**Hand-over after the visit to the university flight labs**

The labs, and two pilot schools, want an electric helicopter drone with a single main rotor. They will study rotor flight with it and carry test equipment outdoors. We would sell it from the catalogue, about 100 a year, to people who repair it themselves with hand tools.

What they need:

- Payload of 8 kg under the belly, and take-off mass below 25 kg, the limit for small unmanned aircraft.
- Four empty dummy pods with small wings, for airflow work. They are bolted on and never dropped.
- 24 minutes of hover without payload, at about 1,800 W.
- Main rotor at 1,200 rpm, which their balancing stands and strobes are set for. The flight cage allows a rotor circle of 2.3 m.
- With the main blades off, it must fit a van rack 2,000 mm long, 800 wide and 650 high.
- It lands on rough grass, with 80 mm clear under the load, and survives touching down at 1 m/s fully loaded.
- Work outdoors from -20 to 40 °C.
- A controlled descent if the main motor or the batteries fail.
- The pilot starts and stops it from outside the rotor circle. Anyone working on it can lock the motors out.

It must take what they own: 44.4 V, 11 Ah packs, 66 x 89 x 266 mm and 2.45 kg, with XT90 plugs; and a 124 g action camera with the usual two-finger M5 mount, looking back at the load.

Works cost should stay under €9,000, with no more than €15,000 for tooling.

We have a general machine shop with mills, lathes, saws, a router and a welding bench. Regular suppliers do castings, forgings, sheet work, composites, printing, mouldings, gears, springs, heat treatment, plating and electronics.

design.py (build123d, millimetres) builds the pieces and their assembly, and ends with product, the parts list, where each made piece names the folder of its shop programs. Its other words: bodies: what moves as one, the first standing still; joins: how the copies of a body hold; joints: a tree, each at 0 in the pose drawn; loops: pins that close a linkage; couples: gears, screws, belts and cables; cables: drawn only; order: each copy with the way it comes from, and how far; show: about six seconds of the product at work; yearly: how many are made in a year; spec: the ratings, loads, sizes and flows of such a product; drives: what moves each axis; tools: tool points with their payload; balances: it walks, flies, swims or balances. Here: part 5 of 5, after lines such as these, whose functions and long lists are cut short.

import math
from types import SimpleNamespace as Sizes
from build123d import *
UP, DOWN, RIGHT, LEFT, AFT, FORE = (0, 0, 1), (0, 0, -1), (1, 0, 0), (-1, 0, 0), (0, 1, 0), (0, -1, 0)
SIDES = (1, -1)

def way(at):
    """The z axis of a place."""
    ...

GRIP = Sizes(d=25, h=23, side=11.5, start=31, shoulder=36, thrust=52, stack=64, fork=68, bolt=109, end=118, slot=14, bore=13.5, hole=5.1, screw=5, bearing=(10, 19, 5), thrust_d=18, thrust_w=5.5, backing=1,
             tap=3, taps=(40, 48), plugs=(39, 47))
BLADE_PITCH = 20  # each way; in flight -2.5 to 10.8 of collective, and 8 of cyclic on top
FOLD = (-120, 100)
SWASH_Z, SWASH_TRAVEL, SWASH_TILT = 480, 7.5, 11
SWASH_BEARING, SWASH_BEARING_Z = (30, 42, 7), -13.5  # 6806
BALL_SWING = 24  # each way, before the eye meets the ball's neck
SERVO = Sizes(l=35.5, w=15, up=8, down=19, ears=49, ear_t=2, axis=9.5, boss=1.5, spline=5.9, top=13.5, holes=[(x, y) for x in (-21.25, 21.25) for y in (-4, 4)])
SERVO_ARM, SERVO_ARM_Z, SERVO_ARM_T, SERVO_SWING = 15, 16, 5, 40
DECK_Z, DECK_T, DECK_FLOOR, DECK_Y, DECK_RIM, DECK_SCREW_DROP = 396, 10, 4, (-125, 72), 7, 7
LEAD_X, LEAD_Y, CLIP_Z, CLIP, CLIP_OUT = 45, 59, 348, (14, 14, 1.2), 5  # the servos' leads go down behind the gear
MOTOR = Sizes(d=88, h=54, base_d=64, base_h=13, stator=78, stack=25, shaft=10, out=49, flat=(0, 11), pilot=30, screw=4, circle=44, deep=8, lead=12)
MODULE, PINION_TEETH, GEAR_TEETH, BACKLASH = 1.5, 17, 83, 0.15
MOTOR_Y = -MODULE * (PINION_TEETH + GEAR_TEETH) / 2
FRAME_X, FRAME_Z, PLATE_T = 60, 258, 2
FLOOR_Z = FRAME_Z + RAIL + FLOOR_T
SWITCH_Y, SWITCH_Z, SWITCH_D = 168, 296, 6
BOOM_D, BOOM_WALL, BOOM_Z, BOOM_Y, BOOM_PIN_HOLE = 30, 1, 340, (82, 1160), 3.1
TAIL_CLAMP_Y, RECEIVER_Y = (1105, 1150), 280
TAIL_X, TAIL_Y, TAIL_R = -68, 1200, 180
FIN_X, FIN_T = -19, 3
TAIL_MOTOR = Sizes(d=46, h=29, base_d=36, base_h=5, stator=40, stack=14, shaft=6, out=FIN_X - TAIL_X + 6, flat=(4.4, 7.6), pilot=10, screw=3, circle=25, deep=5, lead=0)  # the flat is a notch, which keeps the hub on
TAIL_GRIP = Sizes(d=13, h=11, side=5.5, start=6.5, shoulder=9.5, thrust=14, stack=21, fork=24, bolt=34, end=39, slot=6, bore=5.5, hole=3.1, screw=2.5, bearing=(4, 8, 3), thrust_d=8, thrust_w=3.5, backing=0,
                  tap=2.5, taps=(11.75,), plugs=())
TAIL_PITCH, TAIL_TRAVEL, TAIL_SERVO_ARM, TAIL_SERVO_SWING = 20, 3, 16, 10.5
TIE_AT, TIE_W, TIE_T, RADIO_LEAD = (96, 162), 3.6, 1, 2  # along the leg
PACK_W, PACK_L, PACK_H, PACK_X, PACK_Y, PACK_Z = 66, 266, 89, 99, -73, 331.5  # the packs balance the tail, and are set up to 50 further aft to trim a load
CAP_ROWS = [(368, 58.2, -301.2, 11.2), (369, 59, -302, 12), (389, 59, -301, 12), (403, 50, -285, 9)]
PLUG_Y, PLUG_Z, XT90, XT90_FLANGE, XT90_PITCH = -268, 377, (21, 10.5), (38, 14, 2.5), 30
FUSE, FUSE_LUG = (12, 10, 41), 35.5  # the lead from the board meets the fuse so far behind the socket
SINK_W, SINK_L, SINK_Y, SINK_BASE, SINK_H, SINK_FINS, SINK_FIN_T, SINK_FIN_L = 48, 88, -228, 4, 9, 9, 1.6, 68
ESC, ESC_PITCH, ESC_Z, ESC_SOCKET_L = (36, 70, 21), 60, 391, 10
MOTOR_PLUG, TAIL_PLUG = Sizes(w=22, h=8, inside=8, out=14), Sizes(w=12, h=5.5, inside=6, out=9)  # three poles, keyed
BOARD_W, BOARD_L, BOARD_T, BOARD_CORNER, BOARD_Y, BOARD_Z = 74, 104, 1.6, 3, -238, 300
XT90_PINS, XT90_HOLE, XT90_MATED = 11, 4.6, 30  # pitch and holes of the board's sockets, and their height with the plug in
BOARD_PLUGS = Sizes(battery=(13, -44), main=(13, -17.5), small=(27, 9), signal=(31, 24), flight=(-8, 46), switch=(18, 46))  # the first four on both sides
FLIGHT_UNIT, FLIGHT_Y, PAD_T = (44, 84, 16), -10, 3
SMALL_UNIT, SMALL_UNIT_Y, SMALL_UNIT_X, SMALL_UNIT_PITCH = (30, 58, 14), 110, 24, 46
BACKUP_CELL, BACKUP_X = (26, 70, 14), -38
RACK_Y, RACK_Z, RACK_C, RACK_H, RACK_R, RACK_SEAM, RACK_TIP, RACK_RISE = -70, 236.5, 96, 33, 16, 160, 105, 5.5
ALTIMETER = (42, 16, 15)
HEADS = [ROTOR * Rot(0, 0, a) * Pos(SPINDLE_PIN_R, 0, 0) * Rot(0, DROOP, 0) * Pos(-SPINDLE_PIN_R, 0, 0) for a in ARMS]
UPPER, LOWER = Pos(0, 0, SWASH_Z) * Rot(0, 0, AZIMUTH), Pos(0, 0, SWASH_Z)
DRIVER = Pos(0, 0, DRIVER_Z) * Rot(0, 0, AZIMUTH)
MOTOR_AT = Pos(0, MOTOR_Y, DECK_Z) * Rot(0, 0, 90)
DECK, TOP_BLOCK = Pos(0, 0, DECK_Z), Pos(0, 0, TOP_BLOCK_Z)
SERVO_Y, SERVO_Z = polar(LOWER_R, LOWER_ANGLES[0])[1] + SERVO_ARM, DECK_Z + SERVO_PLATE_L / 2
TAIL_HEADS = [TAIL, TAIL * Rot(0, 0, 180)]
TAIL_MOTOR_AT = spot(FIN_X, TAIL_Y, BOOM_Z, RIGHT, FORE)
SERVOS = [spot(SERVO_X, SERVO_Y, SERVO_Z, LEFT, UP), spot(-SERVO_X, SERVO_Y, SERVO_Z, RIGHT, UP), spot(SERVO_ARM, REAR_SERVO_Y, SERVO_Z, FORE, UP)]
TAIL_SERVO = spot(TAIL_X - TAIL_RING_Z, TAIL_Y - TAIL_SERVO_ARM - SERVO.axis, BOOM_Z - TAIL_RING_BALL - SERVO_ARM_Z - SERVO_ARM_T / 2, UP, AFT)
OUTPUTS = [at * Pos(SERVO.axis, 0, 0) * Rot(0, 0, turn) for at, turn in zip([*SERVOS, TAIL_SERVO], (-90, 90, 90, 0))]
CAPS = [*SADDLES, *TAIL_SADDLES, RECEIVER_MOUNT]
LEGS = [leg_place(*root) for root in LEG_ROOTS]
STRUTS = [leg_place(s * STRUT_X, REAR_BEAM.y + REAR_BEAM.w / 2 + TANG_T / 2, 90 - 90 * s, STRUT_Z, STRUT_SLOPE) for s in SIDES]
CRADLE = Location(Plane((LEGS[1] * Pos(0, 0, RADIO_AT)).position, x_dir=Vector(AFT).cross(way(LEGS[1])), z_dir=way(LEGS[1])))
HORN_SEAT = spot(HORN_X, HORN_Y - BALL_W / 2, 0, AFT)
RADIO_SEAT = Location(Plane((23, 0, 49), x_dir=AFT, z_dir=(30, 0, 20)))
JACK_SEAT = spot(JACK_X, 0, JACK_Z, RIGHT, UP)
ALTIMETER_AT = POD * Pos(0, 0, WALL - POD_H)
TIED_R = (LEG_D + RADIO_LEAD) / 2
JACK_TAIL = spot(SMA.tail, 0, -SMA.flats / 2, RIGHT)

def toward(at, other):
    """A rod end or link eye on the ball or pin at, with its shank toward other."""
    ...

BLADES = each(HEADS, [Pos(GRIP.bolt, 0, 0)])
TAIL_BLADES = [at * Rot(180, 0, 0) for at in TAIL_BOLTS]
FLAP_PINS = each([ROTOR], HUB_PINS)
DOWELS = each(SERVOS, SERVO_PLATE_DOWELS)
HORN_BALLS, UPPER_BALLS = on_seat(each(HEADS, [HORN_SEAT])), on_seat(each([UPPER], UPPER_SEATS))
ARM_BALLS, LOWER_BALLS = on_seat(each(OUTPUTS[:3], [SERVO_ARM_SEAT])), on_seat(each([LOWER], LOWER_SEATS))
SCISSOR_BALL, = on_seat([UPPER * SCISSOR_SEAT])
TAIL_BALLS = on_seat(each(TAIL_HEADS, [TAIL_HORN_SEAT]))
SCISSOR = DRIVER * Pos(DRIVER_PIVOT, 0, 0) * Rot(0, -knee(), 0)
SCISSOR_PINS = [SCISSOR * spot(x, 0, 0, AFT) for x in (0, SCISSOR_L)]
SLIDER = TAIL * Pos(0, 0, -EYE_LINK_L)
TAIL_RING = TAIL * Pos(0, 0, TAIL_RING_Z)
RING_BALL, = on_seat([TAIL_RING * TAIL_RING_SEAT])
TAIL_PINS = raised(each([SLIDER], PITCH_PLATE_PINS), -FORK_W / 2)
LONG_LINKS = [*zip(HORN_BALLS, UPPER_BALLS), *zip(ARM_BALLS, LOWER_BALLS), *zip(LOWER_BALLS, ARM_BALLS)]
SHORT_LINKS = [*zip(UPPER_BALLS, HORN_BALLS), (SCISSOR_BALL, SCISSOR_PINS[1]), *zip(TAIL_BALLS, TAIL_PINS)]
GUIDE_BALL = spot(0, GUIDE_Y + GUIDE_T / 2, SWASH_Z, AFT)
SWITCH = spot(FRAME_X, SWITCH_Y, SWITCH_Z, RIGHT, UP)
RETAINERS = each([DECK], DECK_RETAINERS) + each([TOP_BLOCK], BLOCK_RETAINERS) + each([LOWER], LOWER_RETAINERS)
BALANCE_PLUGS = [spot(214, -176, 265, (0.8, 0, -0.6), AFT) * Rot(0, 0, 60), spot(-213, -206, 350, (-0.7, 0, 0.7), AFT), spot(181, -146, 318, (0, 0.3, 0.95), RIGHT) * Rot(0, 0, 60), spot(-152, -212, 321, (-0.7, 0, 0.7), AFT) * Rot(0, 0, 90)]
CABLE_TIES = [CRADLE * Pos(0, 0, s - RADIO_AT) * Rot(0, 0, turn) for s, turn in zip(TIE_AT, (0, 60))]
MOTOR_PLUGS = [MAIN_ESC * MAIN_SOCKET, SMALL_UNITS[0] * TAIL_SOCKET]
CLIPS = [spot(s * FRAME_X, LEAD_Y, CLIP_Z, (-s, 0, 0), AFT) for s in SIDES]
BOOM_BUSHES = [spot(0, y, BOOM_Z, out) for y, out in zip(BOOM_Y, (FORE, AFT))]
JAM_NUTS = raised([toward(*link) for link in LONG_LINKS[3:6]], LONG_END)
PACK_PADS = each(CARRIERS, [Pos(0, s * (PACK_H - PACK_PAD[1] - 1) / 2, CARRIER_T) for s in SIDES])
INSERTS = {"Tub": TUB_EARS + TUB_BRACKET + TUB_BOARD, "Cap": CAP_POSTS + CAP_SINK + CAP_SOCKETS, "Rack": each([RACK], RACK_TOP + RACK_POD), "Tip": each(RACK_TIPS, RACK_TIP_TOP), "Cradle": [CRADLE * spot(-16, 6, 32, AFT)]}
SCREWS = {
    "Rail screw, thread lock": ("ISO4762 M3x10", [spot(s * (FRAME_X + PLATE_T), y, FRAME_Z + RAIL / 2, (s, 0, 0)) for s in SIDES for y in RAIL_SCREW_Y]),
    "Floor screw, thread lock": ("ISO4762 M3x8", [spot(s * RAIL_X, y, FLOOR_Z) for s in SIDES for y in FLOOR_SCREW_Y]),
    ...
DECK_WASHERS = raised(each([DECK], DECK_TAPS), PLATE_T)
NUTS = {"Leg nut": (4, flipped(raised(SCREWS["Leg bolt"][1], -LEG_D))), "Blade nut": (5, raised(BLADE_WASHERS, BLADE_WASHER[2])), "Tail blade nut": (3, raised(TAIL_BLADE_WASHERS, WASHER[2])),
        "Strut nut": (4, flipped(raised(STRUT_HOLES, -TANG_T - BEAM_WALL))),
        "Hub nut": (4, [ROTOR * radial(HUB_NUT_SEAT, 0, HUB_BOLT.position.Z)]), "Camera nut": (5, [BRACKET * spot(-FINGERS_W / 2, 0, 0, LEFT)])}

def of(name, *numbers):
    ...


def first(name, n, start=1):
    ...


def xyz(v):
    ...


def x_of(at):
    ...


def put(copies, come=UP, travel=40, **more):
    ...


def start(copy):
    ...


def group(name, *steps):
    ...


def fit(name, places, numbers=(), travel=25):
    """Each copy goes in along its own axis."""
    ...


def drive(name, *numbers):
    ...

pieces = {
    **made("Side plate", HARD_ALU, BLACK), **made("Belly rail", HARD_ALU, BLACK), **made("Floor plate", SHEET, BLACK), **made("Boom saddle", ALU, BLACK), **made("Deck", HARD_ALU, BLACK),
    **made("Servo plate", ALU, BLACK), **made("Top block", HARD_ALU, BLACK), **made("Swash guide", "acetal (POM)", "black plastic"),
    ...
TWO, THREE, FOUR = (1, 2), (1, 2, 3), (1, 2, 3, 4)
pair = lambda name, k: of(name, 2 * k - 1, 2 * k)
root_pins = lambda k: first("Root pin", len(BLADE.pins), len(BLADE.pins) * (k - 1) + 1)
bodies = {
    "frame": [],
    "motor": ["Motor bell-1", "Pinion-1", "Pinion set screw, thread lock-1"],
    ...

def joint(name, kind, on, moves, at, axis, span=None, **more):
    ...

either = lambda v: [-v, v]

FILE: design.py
joints = [
    joint("rotor", "hinge", "frame", "rotor", DECK, DOWN),
    joint("motor", "hinge", "frame", "motor", MOTOR_AT, DOWN),
    *[joint(f"pitch {k}", "hinge", "rotor", f"grip {k}", at * Pos(GRIP.thrust, 0, 0), -x_of(at), either(BLADE_PITCH)) for k, at in zip(THREE, HEADS)],
    *[joint(f"fold {k}", "hinge", f"grip {k}", f"blade {k}", at, way(at), list(FOLD), holds_by=[f"Blade grip-{k}", pair("Root plate", k)[0]]) for k, at in zip(THREE, BLADES)],
    # the servos' travel is limited in the controller, so that full slide and full tilt never come together
    joint("collective", "slide", "rotor", "swash ball", LOWER, UP, either(SWASH_TRAVEL)),
    joint("cyclic", "ball", "swash ball", "upper ring", LOWER, UP, either(SWASH_TILT)),
    joint("swash bearing", "hinge", "upper ring", "lower ring", LOWER * Pos(0, 0, SWASH_BEARING_Z + SWASH_BEARING[2] / 2), UP),
    joint("guide ball", "slide", "lower ring", "guide ball", GUIDE_BALL, AFT, either(1.5)),
    joint("scissor", "hinge", "rotor", "scissor arm", SCISSOR_PINS[0], way(SCISSOR_PINS[0]), either(35)),
    joint("scissor knee", "hinge", "scissor arm", "scissor link", SCISSOR_PINS[1], way(SCISSOR_PINS[1]), either(40)),
    *[joint(f"pitch link {k}", "ball", f"grip {k}", f"pitch link {k}", at, way(at), either(BALL_SWING)) for k, at in zip(THREE, HORN_BALLS)],
    *[joint(f"servo {k}", "hinge", "frame", f"servo arm {k}", at * Pos(0, 0, SERVO.up), x_of(at).cross(Vector(UP)), either(SERVO_SWING)) for k, at in zip(THREE, OUTPUTS)],
    *[joint(f"servo link {k}", "ball", f"servo arm {k}", f"servo link {k}", at, way(at), either(BALL_SWING)) for k, at in zip(THREE, ARM_BALLS)],
    joint("tail rotor", "hinge", "frame", "tail rotor", TAIL_MOTOR_AT, LEFT),
    *[joint(f"tail pitch {k}", "hinge", "tail rotor", f"tail grip {k}", at * Pos(TAIL_GRIP.thrust, 0, 0), -x_of(at), either(TAIL_PITCH)) for k, at in zip(TWO, TAIL_HEADS)],
    joint("tail slider", "slide", "tail rotor", "tail slider", SLIDER, RIGHT, either(TAIL_TRAVEL)),
    joint("slider bearing", "hinge", "tail slider", "pitch ring", TAIL_RING, RIGHT),
    *[joint(f"tail link {k}", "hinge", "tail slider", f"tail link {k}", at, way(at), either(5)) for k, at in zip(TWO, TAIL_PINS)],
    joint("tail servo", "hinge", "frame", "tail servo arm", OUTPUTS[3] * Pos(0, 0, SERVO.up), DOWN, either(TAIL_SERVO_SWING)),
]

ball_loop = lambda a, b, at: {"between": [a, b], "type": "ball", "at": xyz(at), "axis": xyz(way(at))}
loops = [
    *[ball_loop(f"pitch link {k}", "upper ring", at) for k, at in zip(THREE, UPPER_BALLS)],
    *[ball_loop(f"servo link {k}", "lower ring", at) for k, at in zip(THREE, LOWER_BALLS)],
    ball_loop("scissor link", "upper ring", SCISSOR_BALL),
    {"between": ["frame", "guide ball"], "type": "slot", "at": xyz(GUIDE_BALL), "axis": list(AFT), "along": list(UP)},
    *[ball_loop(f"tail link {k}", f"tail grip {k}", at) for k, at in zip(TWO, TAIL_BALLS)],
    ball_loop("tail servo arm", "pitch ring", RING_BALL),
]

small_insert = dict(zip(INSERTS, [first("Small insert", len(v), 1 + sum(map(len, list(INSERTS.values())[:k]))) for k, v in enumerate(INSERTS.values())]))
inserts_in = {"Nose tub-1": small_insert["Tub"], "Nose cap-1": small_insert["Cap"], "Rack centre-1": small_insert["Rack"], "Rack tip-1": small_insert["Tip"][:2], "Rack tip-2": small_insert["Tip"][2:],
              "Radio cradle-1": small_insert["Cradle"], "Receiver mount-1": first("Large insert", 2)}
joins = [
    # drive
    ["Mast bearing outer ring-1", "Deck-1", "press"], ["Mast bearing outer ring-2", "Top block-1", "press"], *[[c, "Gear hub-1", "press"] for c in first("Gear hub bearing", 2)],
    *[[c, "Mast-1", "glue"] for c in first("Mast bearing inner ring", 2)],  # slip fits, with retaining compound of medium strength, so that the mast can be drawn
    *[[c, f"Servo plate-{k}", "press"] for k in THREE for c in pair("Tower dowel", k)], ["Hub-1", "Mast-1", "clamp"],
    ["Freewheel-1", "Gear hub-1", "clamp"], ["Freewheel-1", "Mast-1", "clamp"],  # the sprags wedge while the motor drives, and slip when the rotor overruns it
    ["Pinion-1", "Motor bell-1", "glue"],
    # head; "glue" on a metal seat is retaining compound, and elsewhere epoxy or a self-adhesive back
    ["Swash ball seat-1", "Upper ring-1", "glue"], ["Swash bearing inner ring-1", "Upper ring-1", "glue"], ["Swash bearing outer ring-1", "Lower ring-1", "press"],
    *[[c, "Hub-1", "press"] for c in first("Spindle pin", 3)], *[[c, "Scissor arm-1", "press"] for c in of("Link pin", 1, 2)],
    *[[pair("Grip bearing outer ring", k)[0], f"Blade grip-{k}", "press"] for k in THREE], *[[c, f"Main blade-{k}", "glue"] for k in THREE for c in bodies[f"blade {k}"][1:]],
    # tail
    *[[c, f"Tail grip-{k}", how] for k in TWO for c, how in zip(pair("Tail bearing outer ring", k), ("press", "glue"))], *[[c, "Pitch plate-1", "press"] for c in of("Link pin", 3, 4)],
    *[[c, f"Tail blade-{k}", "glue"] for k in TWO for c in (f"Tail bush-{k}", *pair("Tail root plate", k))],
    ["Pitch plate-1", "Pitch sleeve-1", "glue"], ["Slider bearing inner ring-1", "Pitch sleeve-1", "glue"], ["Slider bearing outer ring-1", "Pitch ring-1", "glue"],
    *[[c, "Tail boom-1", "clamp"] for c in first("Boom cap", len(CAPS))], *[[c, "Tail boom-1", "press"] for c in first("Boom bush", 2)],
    # legs, rack and electrics; the feet are set in epoxy, which fills the 0.5 mm play of their plugs
    *[[f"Ferrule-{k}", f"Leg tube-{k + 3}", "press"] for k in TWO],
    *[[f"Foot-{k}", f"Leg tube-{k}", "glue"] for k in THREE], *[[c, "Rack centre-1", "glue"] for c in first("Rack tip", 2)], *[[f"Store belly-{k}", f"Store top-{k}", "glue"] for k in FOUR],
    ["Radio cradle-1", "Leg tube-2", "clamp"], ["Radio-1", "Radio cradle-1", "glue"], *[[c, "Leg tube-2", "tie"] for c in first("Cable tie", 2)],
    ["Backup cell-1", "Floor plate-1", "glue"],  # by self-adhesive hook-and-loop tape, so that it comes out
    ["Damping pad-1", "Floor plate-1", "glue"], ["Flight controller-1", "Damping pad-1", "glue"], ["Laser altimeter-1", "Belly pod-1", "glue"], *[[f"Cable clip-{k}", f"Side plate-{k}", "glue"] for k in TWO],
    *[[c, f"Battery carrier-{k}", "glue"] for k in TWO for c in pair("Pack pad", k)], ["Camera screen-1", "Camera-1", "glue"],
    *[[c, f"{name}-{k}", "tie"] for k in TWO for c in pair("Battery strap", k) for name in ("Battery pack", "Battery carrier")],  # drawn tight through the buckle, and closed by hook and loop
    *[[f"Pack fuse-{k}", f"Battery socket-{k}", "glue"] for k in TWO],  # soldered to the socket's red pole, and its sleeve bonded to the socket's back
    *[[f"Battery plug-{k}", f"Battery socket-{k}", "press"] for k in TWO], ["Motor plug-1", "Main speed controller-1", "press"],
    ["Tail motor plug-1", "Tail speed controller-1", "press"],  # plugs are held by their sprung contacts, and pulled by hand
    *[[c, host, "press"] for host, copies in inserts_in.items() for c in copies],  # knurled, and melted in
]


def grip_steps(k, at, grip_name, radial_name):
    """The inner bearing is pressed into a grip from the hub end."""
    return [start(f"{grip_name}-{k}"), put(rings(radial_name, 2 * k - 1), -x_of(at), 10)]


def stack_steps(k, at, travel, thrust_name, shim_names, radial_name, *end_names):
    """With the grip on its spindle, the rest slides over the spindle's end through the fork."""
    stack = [[f"{thrust_name} seat-{k}", f"{thrust_name} race-{k}"], *[f"{name}-{k}" for name in shim_names], rings(radial_name, 2 * k), *[f"{name}-{k}" for name in end_names]]
    return [put(copies, x_of(at), travel) for copies in stack]


def root_steps(plates, at):
    return [put(c, way(at) * s, 10) for c, s in zip(plates, SIDES)]


def end_steps(kind, n, at):
    """A rod end with its ball is screwed onto its rod."""
    return put([f"{kind} rod end-{n}", f"{kind} rod end ball-{n}"], -way(at), 14)


def insert_steps(where):
    return [put(c, way(at), 8) for c, at in zip(small_insert[where], INSERTS[where])]


def servo_steps(k, plate, at):
    return [start(plate), put([f"Servo case-{k}", f"Servo output-{k}"], -way(at), 20), *drive("Servo screw, thread lock", *range(4 * k - 3, 4 * k + 1))]


rings = lambda name, n=1: [f"{name} inner ring-{n}", f"{name} outer ring-{n}"]
long_end = lambda n: end_steps("Long", n, toward(*LONG_LINKS[n - 1]))
short_end = lambda n: end_steps("Short", n, toward(*SHORT_LINKS[n - 1]))
retain = lambda *numbers: fit("Retainer washer", RETAINERS, numbers, 5) + drive("Retainer screw, thread lock", *numbers)
outward = lambda k: (SIDES[k - 1], 0, 0)
order = [
    # frame
    start("Floor plate-1"), put(first("Belly rail", 2), DOWN), *drive("Floor screw, thread lock"),
    put(["Tail speed controller-1", "Servo regulator-1", "Damping pad-1", "Backup cell-1"]), put("Flight controller-1"), *drive("Unit screw, thread lock"), put("Tail motor plug-1", FORE, 8),
    *[group(f"side {k}", start(f"Side plate-{k}"), put(pair("Battery mount", k), outward(k)), *drive("Mount screw, thread lock", *range(4 * k - 3, 4 * k + 1)), put(f"Carrier horn-{k}"), *drive("Horn screw, thread lock", 2 * k - 1, 2 * k),
            *fit("Cable clip", CLIPS, [k])) for k in TWO],
    put("@side 1", RIGHT), put("@side 2", LEFT), *drive("Rail screw, thread lock"), put("Enable switch-1", LEFT), put("Switch nut-1", RIGHT), put(first("Boom saddle", 2), UP, 90), *drive("Saddle screw, thread lock"),
    # drive and mast tower
    *[step for k in THREE for step in (
        group(f"servo link {k}", start(f"Servo rod-{k}"), put(f"Jam nut-{k}", -way(JAM_NUTS[k - 1]), 12), long_end(k + 3), long_end(k + 6), put(f"Servo arm-{k}", -way(ARM_BALLS[k - 1]), 15), *drive("Link screw, thread lock", k + 6)),
        group(f"servo {k}", *servo_steps(k, f"Servo plate-{k}", SERVOS[k - 1]), put(f"@servo link {k}", way(SERVOS[k - 1]), 20), *drive("Arm screw, thread lock", k),
              *fit("Tower dowel", DOWELS, (2 * k - 1, 2 * k), 8)))],
    group("top block", start("Top block-1"), put(rings("Mast bearing", 2)), *retain(*range(4, 10))),
    group("gear", start("Gear hub-1"), put("Freewheel-1"), put("Gear hub bearing-2"), put("Gear hub bearing-1", DOWN), put("Main gear-1"), *drive("Gear screw, thread lock")),
    group("motor", {"put": ["Motor base-1", "Motor stator-1", "Motor bell-1"]}, put("Pinion-1", DOWN), *drive("Pinion set screw, thread lock")),
    group("drive", start("Deck-1"), put(first("Grommet", 2), UP, 8), put(rings("Mast bearing"), DOWN), *retain(1, 2, 3), put("Mast-1", UP, 60), put("Mast collar-1", UP, 150), *drive("Collar set screw, thread lock"),
          put("@motor", UP, 60), *drive("Motor screw, thread lock"),
          *[put(f"@servo {k}") for k in THREE], *drive("Tower screw, thread lock"), put("@top block", UP, 100), *drive("Block screw, thread lock"),
          put("Gear spacer-1", DOWN, 45), put("@gear", DOWN, 45), put("Mast collar-2", DOWN), *drive("Collar bolt, thread lock")),
    put("@drive", UP, 70), *fit("Deck washer", DECK_WASHERS, travel=5), *drive("Deck screw, thread lock"),
    # legs
    put(["Front beam-1", "Rear beam-1"], DOWN), *drive("Beam screw, thread lock"),
    group("radio", start("Radio cradle-1"), *insert_steps("Cradle"), put("Radio-1", way(CRADLE * RADIO_SEAT)), put("Antenna jack-1", -way(CRADLE), 30),
          put("Jack nut-1", way(CRADLE * JACK_SEAT), 12), put("Antenna-1", way(CRADLE * JACK_SEAT), 12)),
    *[step for k, at in zip(THREE, LEGS) for step in (
        group(f"leg {k}", start(f"Leg tube-{k}"), *([put("@radio", way(at), 150), *drive("Cradle screw, thread lock")] if k == 2 else []), put(f"Foot-{k}", way(at), 25), put(f"Leg plug-{k}", -way(at)),
              *drive("Leg bolt", k), *fit("Leg nut", NUTS["Leg nut"][1], [k])),
        put(f"@leg {k}", way(at), 60), *drive("Fork screw, thread lock", 2 * k - 1, 2 * k))],
    *[step for k, at in zip(TWO, STRUTS) for step in (
        group(f"strut {k}", start(f"Leg tube-{k + 3}"), put(f"Ferrule-{k}", way(at), 25), put(f"Leg plug-{k + 3}", -way(at)), *drive("Leg bolt", k + 3), *fit("Leg nut", NUTS["Leg nut"][1], [k + 3])),
        put(f"@strut {k}", AFT), *drive("Strut screw", 2 * k - 1, 2 * k), *fit("Strut nut", NUTS["Strut nut"][1], (2 * k - 1, 2 * k), 15))],
    # boom and tail
    *[group(f"tail grip {k}", *grip_steps(k, at, "Tail grip", "Tail bearing")) for k, at in zip(TWO, TAIL_HEADS)],
    *[group(f"tail link {k}", start(f"Link eye-{k + 1}"), short_end(k + 4)) for k in TWO],
    group("pitch ring", start("Pitch ring-1"), put(rings("Slider bearing"), LEFT), put(["Tail servo arm-1", "Pitch ring ball-1"], DOWN), *drive("Link screw, thread lock", 13)),
    group("slider", start("Pitch sleeve-1"), put("Pitch plate-1", LEFT), put("@pitch ring", RIGHT), *[step for k in TWO for step in (put(f"@tail link {k}", LEFT, 15), put(f"Link pin-{k + 2}", way(TAIL_PINS[k - 1]), 12))]),
    group("tail head", start("Tail hub-1"), *[step for k, at in zip(TWO, TAIL_HEADS) for step in (
        put(f"@tail grip {k}", x_of(at), 20), *stack_steps(k, at, 28, "Tail thrust bearing", ["Tail shim"], "Tail bearing", "Journal washer", "Journal screw, thread lock"))]),
    group("tail servo", *servo_steps(4, "Tail servo plate-1", TAIL_SERVO)),
    group("tail", start("Tail fin-1"), put(["Tail motor base-1", "Tail motor stator-1", "Tail motor bell-1"], RIGHT, 65), *drive("Tail motor screw, thread lock"), put(first("Tail saddle", 2), RIGHT), *drive("Fin screw, thread lock"),
          put("@slider", LEFT, 50), put("@tail servo", DOWN, 20), *drive("Shelf screw, thread lock"), *drive("Arm screw, thread lock", 4), put("@tail head", LEFT), *drive("Tail set screw, thread lock"), *drive("Tail link screw, thread lock")),
    group("boom", start("Tail boom-1"), *fit("Boom bush", BOOM_BUSHES, travel=10)), put("@boom", AFT, 130), put(first("Boom cap", 2)), put("@tail", LEFT), put(of("Boom cap", 3, 4), RIGHT),
    group("receiver", start("Receiver mount-1"), put(first("Large insert", 2), DOWN), put("Satellite receiver-1"), *drive("Receiver screw, nylon patch")),
    put("@receiver"), put("Boom cap-5", DOWN, 25), *drive("Cap screw, thread lock"), *drive("Boom pin, thread lock"),
    # swashplate and head
    group("lower ring", start("Lower ring-1"), put(rings("Swash bearing"), DOWN), *retain(10, 11, 12)),
    group("swashplate", start("Upper ring-1"), put(["Swash ball-1", "Swash ball seat-1"], DOWN), put("@lower ring", DOWN)),
    put("@swashplate", UP, 75), *drive("Link screw, thread lock", 10, 11), put("Swash guide-1", AFT), *drive("Guide screw, thread lock"), put("Guide ball-1"), put("Guide sleeve-1", AFT), *drive("Guide pin, thread lock"),
    group("scissor", start("Link eye-1"), short_end(4), put("Scissor arm-1", -x_of(SCISSOR), 15), put("Link pin-2", way(SCISSOR_PINS[1]), 12), put("Driver collar-1", -x_of(DRIVER), 15), put("Link pin-1", way(SCISSOR_PINS[0]), 12)),
    put("@scissor", UP, 60), *drive("Link screw, thread lock", 12), *drive("Driver set screw, thread lock"),
    *[step for k, at in zip(THREE, HEADS) for step in (
        group(f"pitch link {k}", start(f"Pitch rod-{k}"), long_end(k), short_end(k)),
        group(f"grip {k}", *grip_steps(k, at, "Blade grip", "Grip bearing"), put(f"Pitch arm-{k}", way(at * HORN_SEAT)), *drive("Pitch arm screw, thread lock", 2 * k - 1, 2 * k),
              *drive("Grease plug, thread lock", 2 * k - 1, 2 * k)))],
    group("head", start("Hub-1"), *[step for k, at in zip(THREE, HEADS) for step in (
        *[put(c, x_of(at), 10) for c in pair("Damper", k)], put(f"Spindle-{k}", x_of(at), 20), put(f"Spindle pin-{k}", way(FLAP_PINS[k - 1]), 20), put(f"@grip {k}", x_of(at), 55),
        *stack_steps(k, at, 70, "Thrust bearing", ["Backing ring", "Grip shim"], "Grip bearing", "Spindle washer", "Spindle screw, thread lock"))]),
    put("@head"), *drive("Hub bolt, thread lock"), *fit("Hub nut", NUTS["Hub nut"][1], travel=7),
    *[step for k in THREE for step in (put(f"@pitch link {k}", way(UPPER_BALLS[k - 1]) + way(HORN_BALLS[k - 1]), 40), *drive("Link screw, thread lock", k, k + 3))],
    # nose and camera
    group("nose cap", start("Nose cap-1"), *insert_steps("Cap"), *[put(f"Battery socket-{k}", outward(k)) for k in TWO], *[put(f"Lock eye-{k}", outward(k)) for k in TWO], *drive("Socket screw, thread lock"), put(first("Pack fuse", 2), DOWN), put("Heat sink-1"), *drive("Sink screw, thread lock"),
          put("Main speed controller-1", DOWN), *drive("Controller screw, thread lock")),
    group("nose", start("Nose tub-1"), *insert_steps("Tub"), put("Power board-1", UP, 80), *drive("Board screw, thread lock"), put("Nose lid-1"), put("@nose cap"), *fit("Post screw, thread lock", SCREWS["Post screw, thread lock"][1], travel=95)),
    put("@nose", FORE), *drive("Nose screw, thread lock"), put("Motor plug-1", AFT, 15), put("Camera bracket-1", DOWN), *drive("Bracket screw, thread lock"), put(["Camera-1", "Camera screen-1"], DOWN), put("Thumb screw-1", RIGHT, 25), put("Camera nut-1", LEFT),
    # belly rack
    *[group(f"store {k}", start(f"Store top-{k}"), put(f"Store belly-{k}", DOWN, 10)) for k in FOUR],
    *[group(f"rack tip {k}", start(f"Rack tip-{k}"), *insert_steps("Tip")[2 * k - 2:2 * k]) for k in TWO],
    group("rack", start("Rack centre-1"), *insert_steps("Rack"), *[put(f"@rack tip {k}", outward(k)) for k in TWO], put(first("Pylon", 4), DOWN), put(first("Standoff", 8), DOWN, 65), *fit("Pylon screw, nylon patch", SCREWS["Pylon screw, nylon patch"][1], travel=50),
          put("Rack plate-1"), *drive("Plate screw, thread lock"), put("Grommet-3", UP, 8)),
    put(first("Rack spacer", 4), DOWN), put("@rack", DOWN), *fit("Hanger screw, thread lock", SCREWS["Hanger screw, thread lock"][1], travel=70),
    group("pod", start("Belly pod-1"), put("Laser altimeter-1")), put("@pod", DOWN), *fit("Pod screw, thread lock", SCREWS["Pod screw, thread lock"][1], travel=50),
    put(first("Pylon floor", 4), DOWN, 10), *[put(f"@store {k}", DOWN) for k in reversed(FOUR)], *fit("Store screw, nylon patch", SCREWS["Store screw, nylon patch"][1], travel=55),
    # packs and blades
    *[put(f"Battery carrier-{k}", outward(k)) for k in TWO], *drive("Carrier screw, thread lock"), *fit("Pack pad", PACK_PADS), *[put(f"Battery pack-{k}", outward(k)) for k in TWO],
    put(first("Strap buckle", 4)), *[{"put": [c], "in_place": "wound"} for c in first("Battery strap", 4) + first("Cable tie", 2)], *[put([f"Battery plug-{k}", *of("Balance plug", k, k + 2)], outward(k), 15) for k in TWO],
    *[step for k, at in zip(THREE, BLADES) for step in (
        group(f"blade {k}", start(f"Main blade-{k}"), put(f"Blade weight-{k}", -way(at), 10), *root_steps(pair("Root plate", k), at), put(root_pins(k), way(at), 16),
              *root_steps(pair("Blade bush", k), at), put(f"Trim weight-{k}", -way(at), 10)),
        put(f"@blade {k}", x_of(at)), *drive("Blade bolt", k), put(f"Blade washer-{k}", -way(at), 12), put(f"Blade nut-{k}", -way(at), 12))],
    *[step for k, at in zip(TWO, TAIL_BLADES) for step in (
        group(f"tail blade {k}", start(f"Tail blade-{k}"), *root_steps(pair("Tail root plate", k), at), put(f"Tail bush-{k}", way(at), 10)),
        put(f"@tail blade {k}", x_of(at), 20), *drive("Tail blade bolt", k), put(f"Tail blade washer-{k}", RIGHT, 8), put(f"Tail blade nut-{k}", RIGHT, 8))],
]


def lead(d, colour, *corners):
    """A cable on the frame that runs straight from corner to corner, and rounds each as widely as it can."""
    p = [c.position if isinstance(c, Location) else Vector(c) for c in corners]
    ways = [(b - a).normalized() for a, b in zip(p, p[1:])]
    room = [(b - a).length * (0.95 if k in (0, len(ways) - 1) else 0.48) for k, (a, b) in enumerate(zip(p, p[1:]))]
    through = [(p[0], ways[0])]
    for k, corner in enumerate(p[1:-1]):
        reach = min(room[k], room[k + 1], 4 * d + 8)
        through += [(corner - ways[k] * reach, ways[k]), (corner + ways[k + 1] * reach, ways[k + 1])]
    return {"d": d, "finish": f"{colour} rubber", "through": [["frame", xyz(at), xyz(along)] for at, along in [*through, (p[-1], ways[-1])]]}


def riser(plug, side, z, top=0.0, dx=0.0):
    """From a pad or socket of the power board straight up to the height z."""
    x, y = side * plug[0] + dx, BOARD_Y + plug[1]
    return (x, y, BOARD_Z + BOARD_T + top), (x, y, z)


def servo_drop(side, dy, x):
    """Down through the deck's grommet and the clip under it, to the flight controller's socket at x."""
    y, out = LEAD_Y + dy, side * (FRAME_X - CLIP_OUT)
    return (side * LEAD_X, y, 410), (side * LEAD_X, y, 381), (out, y, 362), (out, y, 328), (side * x, 50, 308), (side * x, 50, FLIGHT_Z + 4), (side * x, FLIGHT_BACK, FLIGHT_Z + 4)


POLES = (("red", 1), ("black", -1))
POWER, RIBBON, STOUT, WIRE, PIN = 5.5, 4, 3, 2.5, XT90_PINS / 2  # 10 AWG, a balance lead, 16 AWG, 18 AWG or a signal lead
PACK_SIDE, PLUG_END_X, SOCKET_X = PACK_X + PACK_W, CAP_ROWS[1][1] + XT90_FLANGE[2] + 19, CAP_ROWS[1][1] - 15
ESC_FRONT, MOTOR_FRONT = SINK_Y - ESC[1] / 2, MOTOR_Y - MOTOR.d / 2 - 4
MOTOR_PLUG_END, TAIL_PLUG_END = ((at * Pos(0, 0, p.out)).position for at, p in zip(MOTOR_PLUGS, (MOTOR_PLUG, TAIL_PLUG)))
FLIGHT_FRONT, FLIGHT_BACK, FLIGHT_Z = FLIGHT_Y - FLIGHT_UNIT[1] / 2, FLIGHT_Y + FLIGHT_UNIT[1] / 2, FLOOR_Z + PAD_T + FLIGHT_UNIT[2] / 2
UNIT_FRONT, UNIT_Z = SMALL_UNIT_Y - SMALL_UNIT[1] / 2, FLOOR_Z + SMALL_UNIT[2] / 2
PLUGGED = BOARD_PLUGS

# Pack rail: two 12S packs in parallel, charged and fitted as a pair; 44.4 V, 50.4 V when full. 40 A in hover, 85 A climbing and 130 A at both motors' peak: 65 A in each XT90 and its 10 AWG leads.
#   One pack alone holds a hover. From the power board's shunt: through two XT90 the main speed controller (120 A), with three 10 AWG leads and a plug to the main motor, guarded by the 100 A fuse behind each pack's socket;
#   through a 20 A fuse the tail speed controller (25 A), with three 16 AWG leads and a plug through the boom to the tail motor; through a 10 A fuse the servo regulator; through a 2 A fuse the 5 V converter.
# Servo rail: 8.4 V, 20 A, from the servo regulator through the flight controller's outputs to the four servos, which read their own encoders.
#   If the packs or the regulator fail, the backup cell holds this rail, and through it the flight controller and the radio, for an autorotation.
# Avionics rail: 5 V, 3 A, from the power board's converter to the flight controller, and from there to the radio, the satellite receiver and the altimeter.
# Stop: the opto inputs of both speed controllers are fed by the flight controller's arming output through the enable switch. The pilot arms and stops by radio, from outside the disc;
#   the switch keeps the motors stopped on the ground. Either leaves the servos powered. The lock-out is made at the pack sockets, with a padlock through each eye. The camera has its own cell.
cables = [
    # packs; the leads have slack for a pack in its rearmost place
    lead(POWER, "red", (PACK_SIDE, -194, 308), (191, -194, 319), (177, -279, 388), (140, -302, 413), (108, PLUG_Y - PIN, PLUG_Z), (PLUG_END_X, PLUG_Y - PIN, PLUG_Z)),
    lead(POWER, "black", (PACK_SIDE, -182, 316), (186, -182, 327), (169, -273, 380), (136, -291, 402), (108, PLUG_Y + PIN, PLUG_Z), (PLUG_END_X, PLUG_Y + PIN, PLUG_Z)),
    lead(POWER, "red", (-PACK_SIDE, -194, 306), (-200, -194, 309), (-185, -279, 374), (-145, -302, 401), (-108, PLUG_Y - PIN, PLUG_Z), (-PLUG_END_X, PLUG_Y - PIN, PLUG_Z)),
    lead(POWER, "black", (-PACK_SIDE, -182, 314), (-192, -182, 317), (-177, -272, 370), (-143, -290, 395), (-108, PLUG_Y + PIN, PLUG_Z), (-PLUG_END_X, PLUG_Y + PIN, PLUG_Z)),
    lead(RIBBON, "black", (PACK_SIDE, -172, 326), (179, -172, 318), (184, -176, 287.5), BALANCE_PLUGS[0]),
    lead(RIBBON, "black", (-PACK_SIDE, -172, 302), (-184, -176, 302), (-200, -206, 337), BALANCE_PLUGS[1]),
    lead(RIBBON, "black", (PACK_SIDE, -170, 302), (181, -170, 300), BALANCE_PLUGS[2] * Pos(0, 0, -16), BALANCE_PLUGS[2]),
    lead(RIBBON, "black", (-PACK_SIDE, -198, 322), (-190, -198, 312), (-180, -226, 300), BALANCE_PLUGS[3] * Pos(0, 0, -20), BALANCE_PLUGS[3]),
    # inside the nose; the leads are long enough for the cap to be tipped forward, and the board's plugs and fuses to be pulled through the lid's window
    *[lead(POWER, colour, *riser(PLUGGED.battery, s, 350, XT90_MATED, -s * t * PIN), (s * (15 - 6 * t), -215, 346), (s * (22 - 5 * t), -215, 378 - 2 * (t > 0)), *([(s * (SOCKET_X - FUSE_LUG), PLUG_Y - PIN + FUSE[0] / 2, PLUG_Z)] if t > 0 else [(s * 30, PLUG_Y + PIN, PLUG_Z), (s * SOCKET_X, PLUG_Y + PIN, PLUG_Z)]))
      for s in SIDES for colour, t in POLES],
    *[lead(POWER, colour, *riser(PLUGGED.main, s, 356, XT90_MATED, -s * t * PIN), (s * (10 - 6 * t), -288, 358), (s * (8 - 4 * t), -288, ESC_Z + 2), (s * (8 - 4 * t), ESC_FRONT, ESC_Z + 2)) for s in SIDES for colour, t in POLES],
    lead(WIRE, "white", *riser(PLUGGED.signal, -1, 330, 6), (-31, -250, 330), (-31, -250, 360), (-31, -205, 360), (-31, -205, ESC_Z), (-ESC[0] / 2, -205, ESC_Z)),
    *[lead(POWER, "black", MOTOR_PLUG_END + (k * 7, 0, 0), MOTOR_PLUG_END + (k * 7, 12, 0), (k * POWER / 2, MOTOR_FRONT - 12, z), (k * POWER / 2, MOTOR_FRONT, z)) for k, z in ((-1, DECK_Z + 4.5), (0, DECK_Z + 9.5), (1, DECK_Z + 4.5))],
    # from the nose into the frame
    *[lead(WIRE, colour, *riser(PLUGGED.small, s, 332, 10, t * 2.5), (s * 22 + t * 2.5, -160, 332), (s * 34 + t * 2.5, -100, 296), (s * 34 + t * 2.5, 40, 296), (s * 34 + t * 2.5, 62, UNIT_Z), (s * 34 + t * 2.5, UNIT_FRONT, UNIT_Z))
      for s in SIDES for colour, t in POLES],
    lead(WIRE, "white", *riser(PLUGGED.signal, 1, 322, 6), (20, -160, 322), (27, -110, 292), (27, 40, 292), (27, 62, UNIT_Z), (27, UNIT_FRONT, UNIT_Z)),
    lead(3, "black", *riser(PLUGGED.flight, 1, 322, 6), (PLUGGED.flight[0], -150, 322), (PLUGGED.flight[0], -90, FLIGHT_Z), (PLUGGED.flight[0], FLIGHT_FRONT, FLIGHT_Z)),
    *[lead(1.5, colour, *riser(PLUGGED.switch, 1, 316, 6, t * 1.25), (18 + t * 1.25, -165, 316), (44, -125, 288 + t), (44, 140, 288 + t), (30, SWITCH_Y, SWITCH_Z + t * 4), SWITCH * Pos(t * 4, 0, -17)) for colour, t in POLES],
    # servos
    *[lead(STOUT, colour, (-16 + t * 2.5, UNIT_FRONT, FLIGHT_Z), (-16 + t * 2.5, FLIGHT_BACK, FLIGHT_Z)) for colour, t in POLES],
    *[lead(WIRE, colour, (-25 + t * 1.5, UNIT_FRONT, UNIT_Z), (-25 + t * 1.5, 60, UNIT_Z), (BACKUP_X + t * 1.5, 45, UNIT_Z), (BACKUP_X + t * 1.5, FLIGHT_Y + BACKUP_CELL[1] / 2, UNIT_Z)) for colour, t in POLES],
    *[lead(WIRE, "black", (s * 54, SERVO_Y + SERVO.w / 2, 410), (s * 54, 22, 410), (s * LEAD_X, 40, 410), *servo_drop(s, -WIRE / 2 * (s > 0), 19)) for s in SIDES],
    lead(WIRE, "black", (SERVO_ARM + SERVO.w / 2, LEAD_Y + WIRE / 2, 410), *servo_drop(1, WIRE / 2, 10)),
    # through the boom
    *[lead(STOUT, "black", TAIL_PLUG_END + (k * 3.5, 0, 0), TAIL_PLUG_END + (k * 3.5, -14, 0), TAIL_PLUG_END + (k * 3.5, -14, 30), (-2, 62 - k * STOUT, BOOM_Z + k * STOUT), (-2, BOOM_Y[0] + 8, BOOM_Z + k * STOUT), (-2, BOOM_Y[1] - 10, BOOM_Z + k * STOUT),
           (FIN_X + 2.5, BOOM_Y[1] + 11, BOOM_Z + k * STOUT), (FIN_X + 2.5, TAIL_Y - TAIL_MOTOR.base_d / 2 - 1.5, BOOM_Z + k * STOUT)) for k in (-1, 0, 1)],
    lead(WIRE, "black", TAIL_SERVO * Pos(0, 0, -SERVO.down), TAIL_SERVO * Pos(0, 0, -SERVO.down - 12), (-4, 1184, 270), (5, 1172, 300), (5, 1172, BOOM_Z - 7), (5, 72, BOOM_Z - 7), (-4, 56, 305), (-4, 52, FLIGHT_Z + 4), (-4, FLIGHT_BACK, FLIGHT_Z + 4)),
    # sensors and radio
    lead(WIRE, "black", (0, RECEIVER_Y - 25, 367), (0, 235, 367), (-22, 218, 345), (-22, 212, 308), (-4, 160, 300), (0, 90, 292), (3, 56, FLIGHT_Z), (3, FLIGHT_BACK, FLIGHT_Z)),
    lead(WIRE, "black", ALTIMETER_AT * Pos(0, 0, ALTIMETER[2]), (0, RACK_Y, FLIGHT_Z), (0, FLIGHT_FRONT, FLIGHT_Z)),
    lead(1.5, "black", CRADLE * JACK_SEAT * JACK_TAIL, CRADLE * JACK_SEAT * JACK_TAIL * Pos(0, 0, 13), CRADLE * RADIO_SEAT * Pos(0, 2, 0)),
    lead(RADIO_LEAD, "black", CRADLE * RADIO_SEAT * Pos(2, -2, 0), CRADLE * Pos(15, 3, 42), CRADLE * Pos(14, 22, 38), CRADLE * Pos(-22, 18, 0),
         *[at * Pos(0, TIED_R + out, z) for at in CABLE_TIES[::-1] for out, z in ((2, 18), (0, 7), (0, -7), (2, -18))], CRADLE * Pos(8, 15, -160),
         (-122, -143, 268), (-84, -143, 274), (-72, -143, 294), (-30, -143, 294), (-13, -90, FLIGHT_Z - 3), (-13, FLIGHT_FRONT, FLIGHT_Z - 3)),
]

servos = lambda a, b, c: {"servo 1": a, "servo 2": b, "servo 3": c}

product = {
    "name": "Single-rotor helicopter drone",
    "yearly": 100,
    "pieces": pieces,
    "bodies": bodies,
    "joins": joins,
    "joints": joints,
    "loops": loops,
    "couples": [{"follows": "motor", "drive": "rotor", "ratio": -GEAR_TEETH / PINION_TEETH, "between": ["Pinion-1", "Main gear-1"]}],
    "drives": [
        {"joint": "rotor", "by": ["Motor stator-1", "Motor bell-1"], "rated": 20, "peak": 33, "speed": 7200},
        *[{"joint": f"servo {k}", "by": [f"Servo case-{k}", f"Servo output-{k}"], "rated": 0.8, "peak": 2.5, "speed": 600} for k in THREE],
        {"joint": "tail rotor", "by": ["Tail motor stator-1", "Tail motor bell-1"], "rated": 0.6, "peak": 1.1, "speed": 36000},
        {"joint": "tail servo", "by": ["Servo case-4", "Servo output-4"], "rated": 0.8, "peak": 2.5, "speed": 600},
    ],
    "tools": [{"on": "Rack centre-1", "at": [0, RACK_Y, RACK_Z - RACK_H], "payload_kg": 8}],
    "balances": True,
    "cables": cables,
    "order": order,
    "show": [
        {"move": {"rotor": 120, "tail rotor": 600}, "seconds": 1},
        {"move": {"rotor": 480, "tail rotor": 2400, **servos(-16, -16, -16), "tail servo": 9}, "seconds": 1.5, "steady": True},
        {"move": {"rotor": 840, "tail rotor": 4200, **servos(-36, 2, -16), "tail servo": -6}, "seconds": 1.3, "steady": True},
        {"move": {"rotor": 1200, "tail rotor": 6000, **servos(-6, -6, -39), "tail servo": 5}, "seconds": 1.3, "steady": True},
        {"move": {"rotor": 1440, "tail rotor": 7200, **servos(0, 0, 0), "tail servo": 0}, "seconds": 1.2},
    ],
    # The mass is an estimate: 12.6 kg with both packs, and 0.8 kg of pylons and inert stores.
    "spec": {"grams": 13400, "volts": 44.4, "watts": 1800, "run_hours": 0.4, "use": "vehicle, outdoor", "celsius": [-20, 40], "rpm": 1200},
}
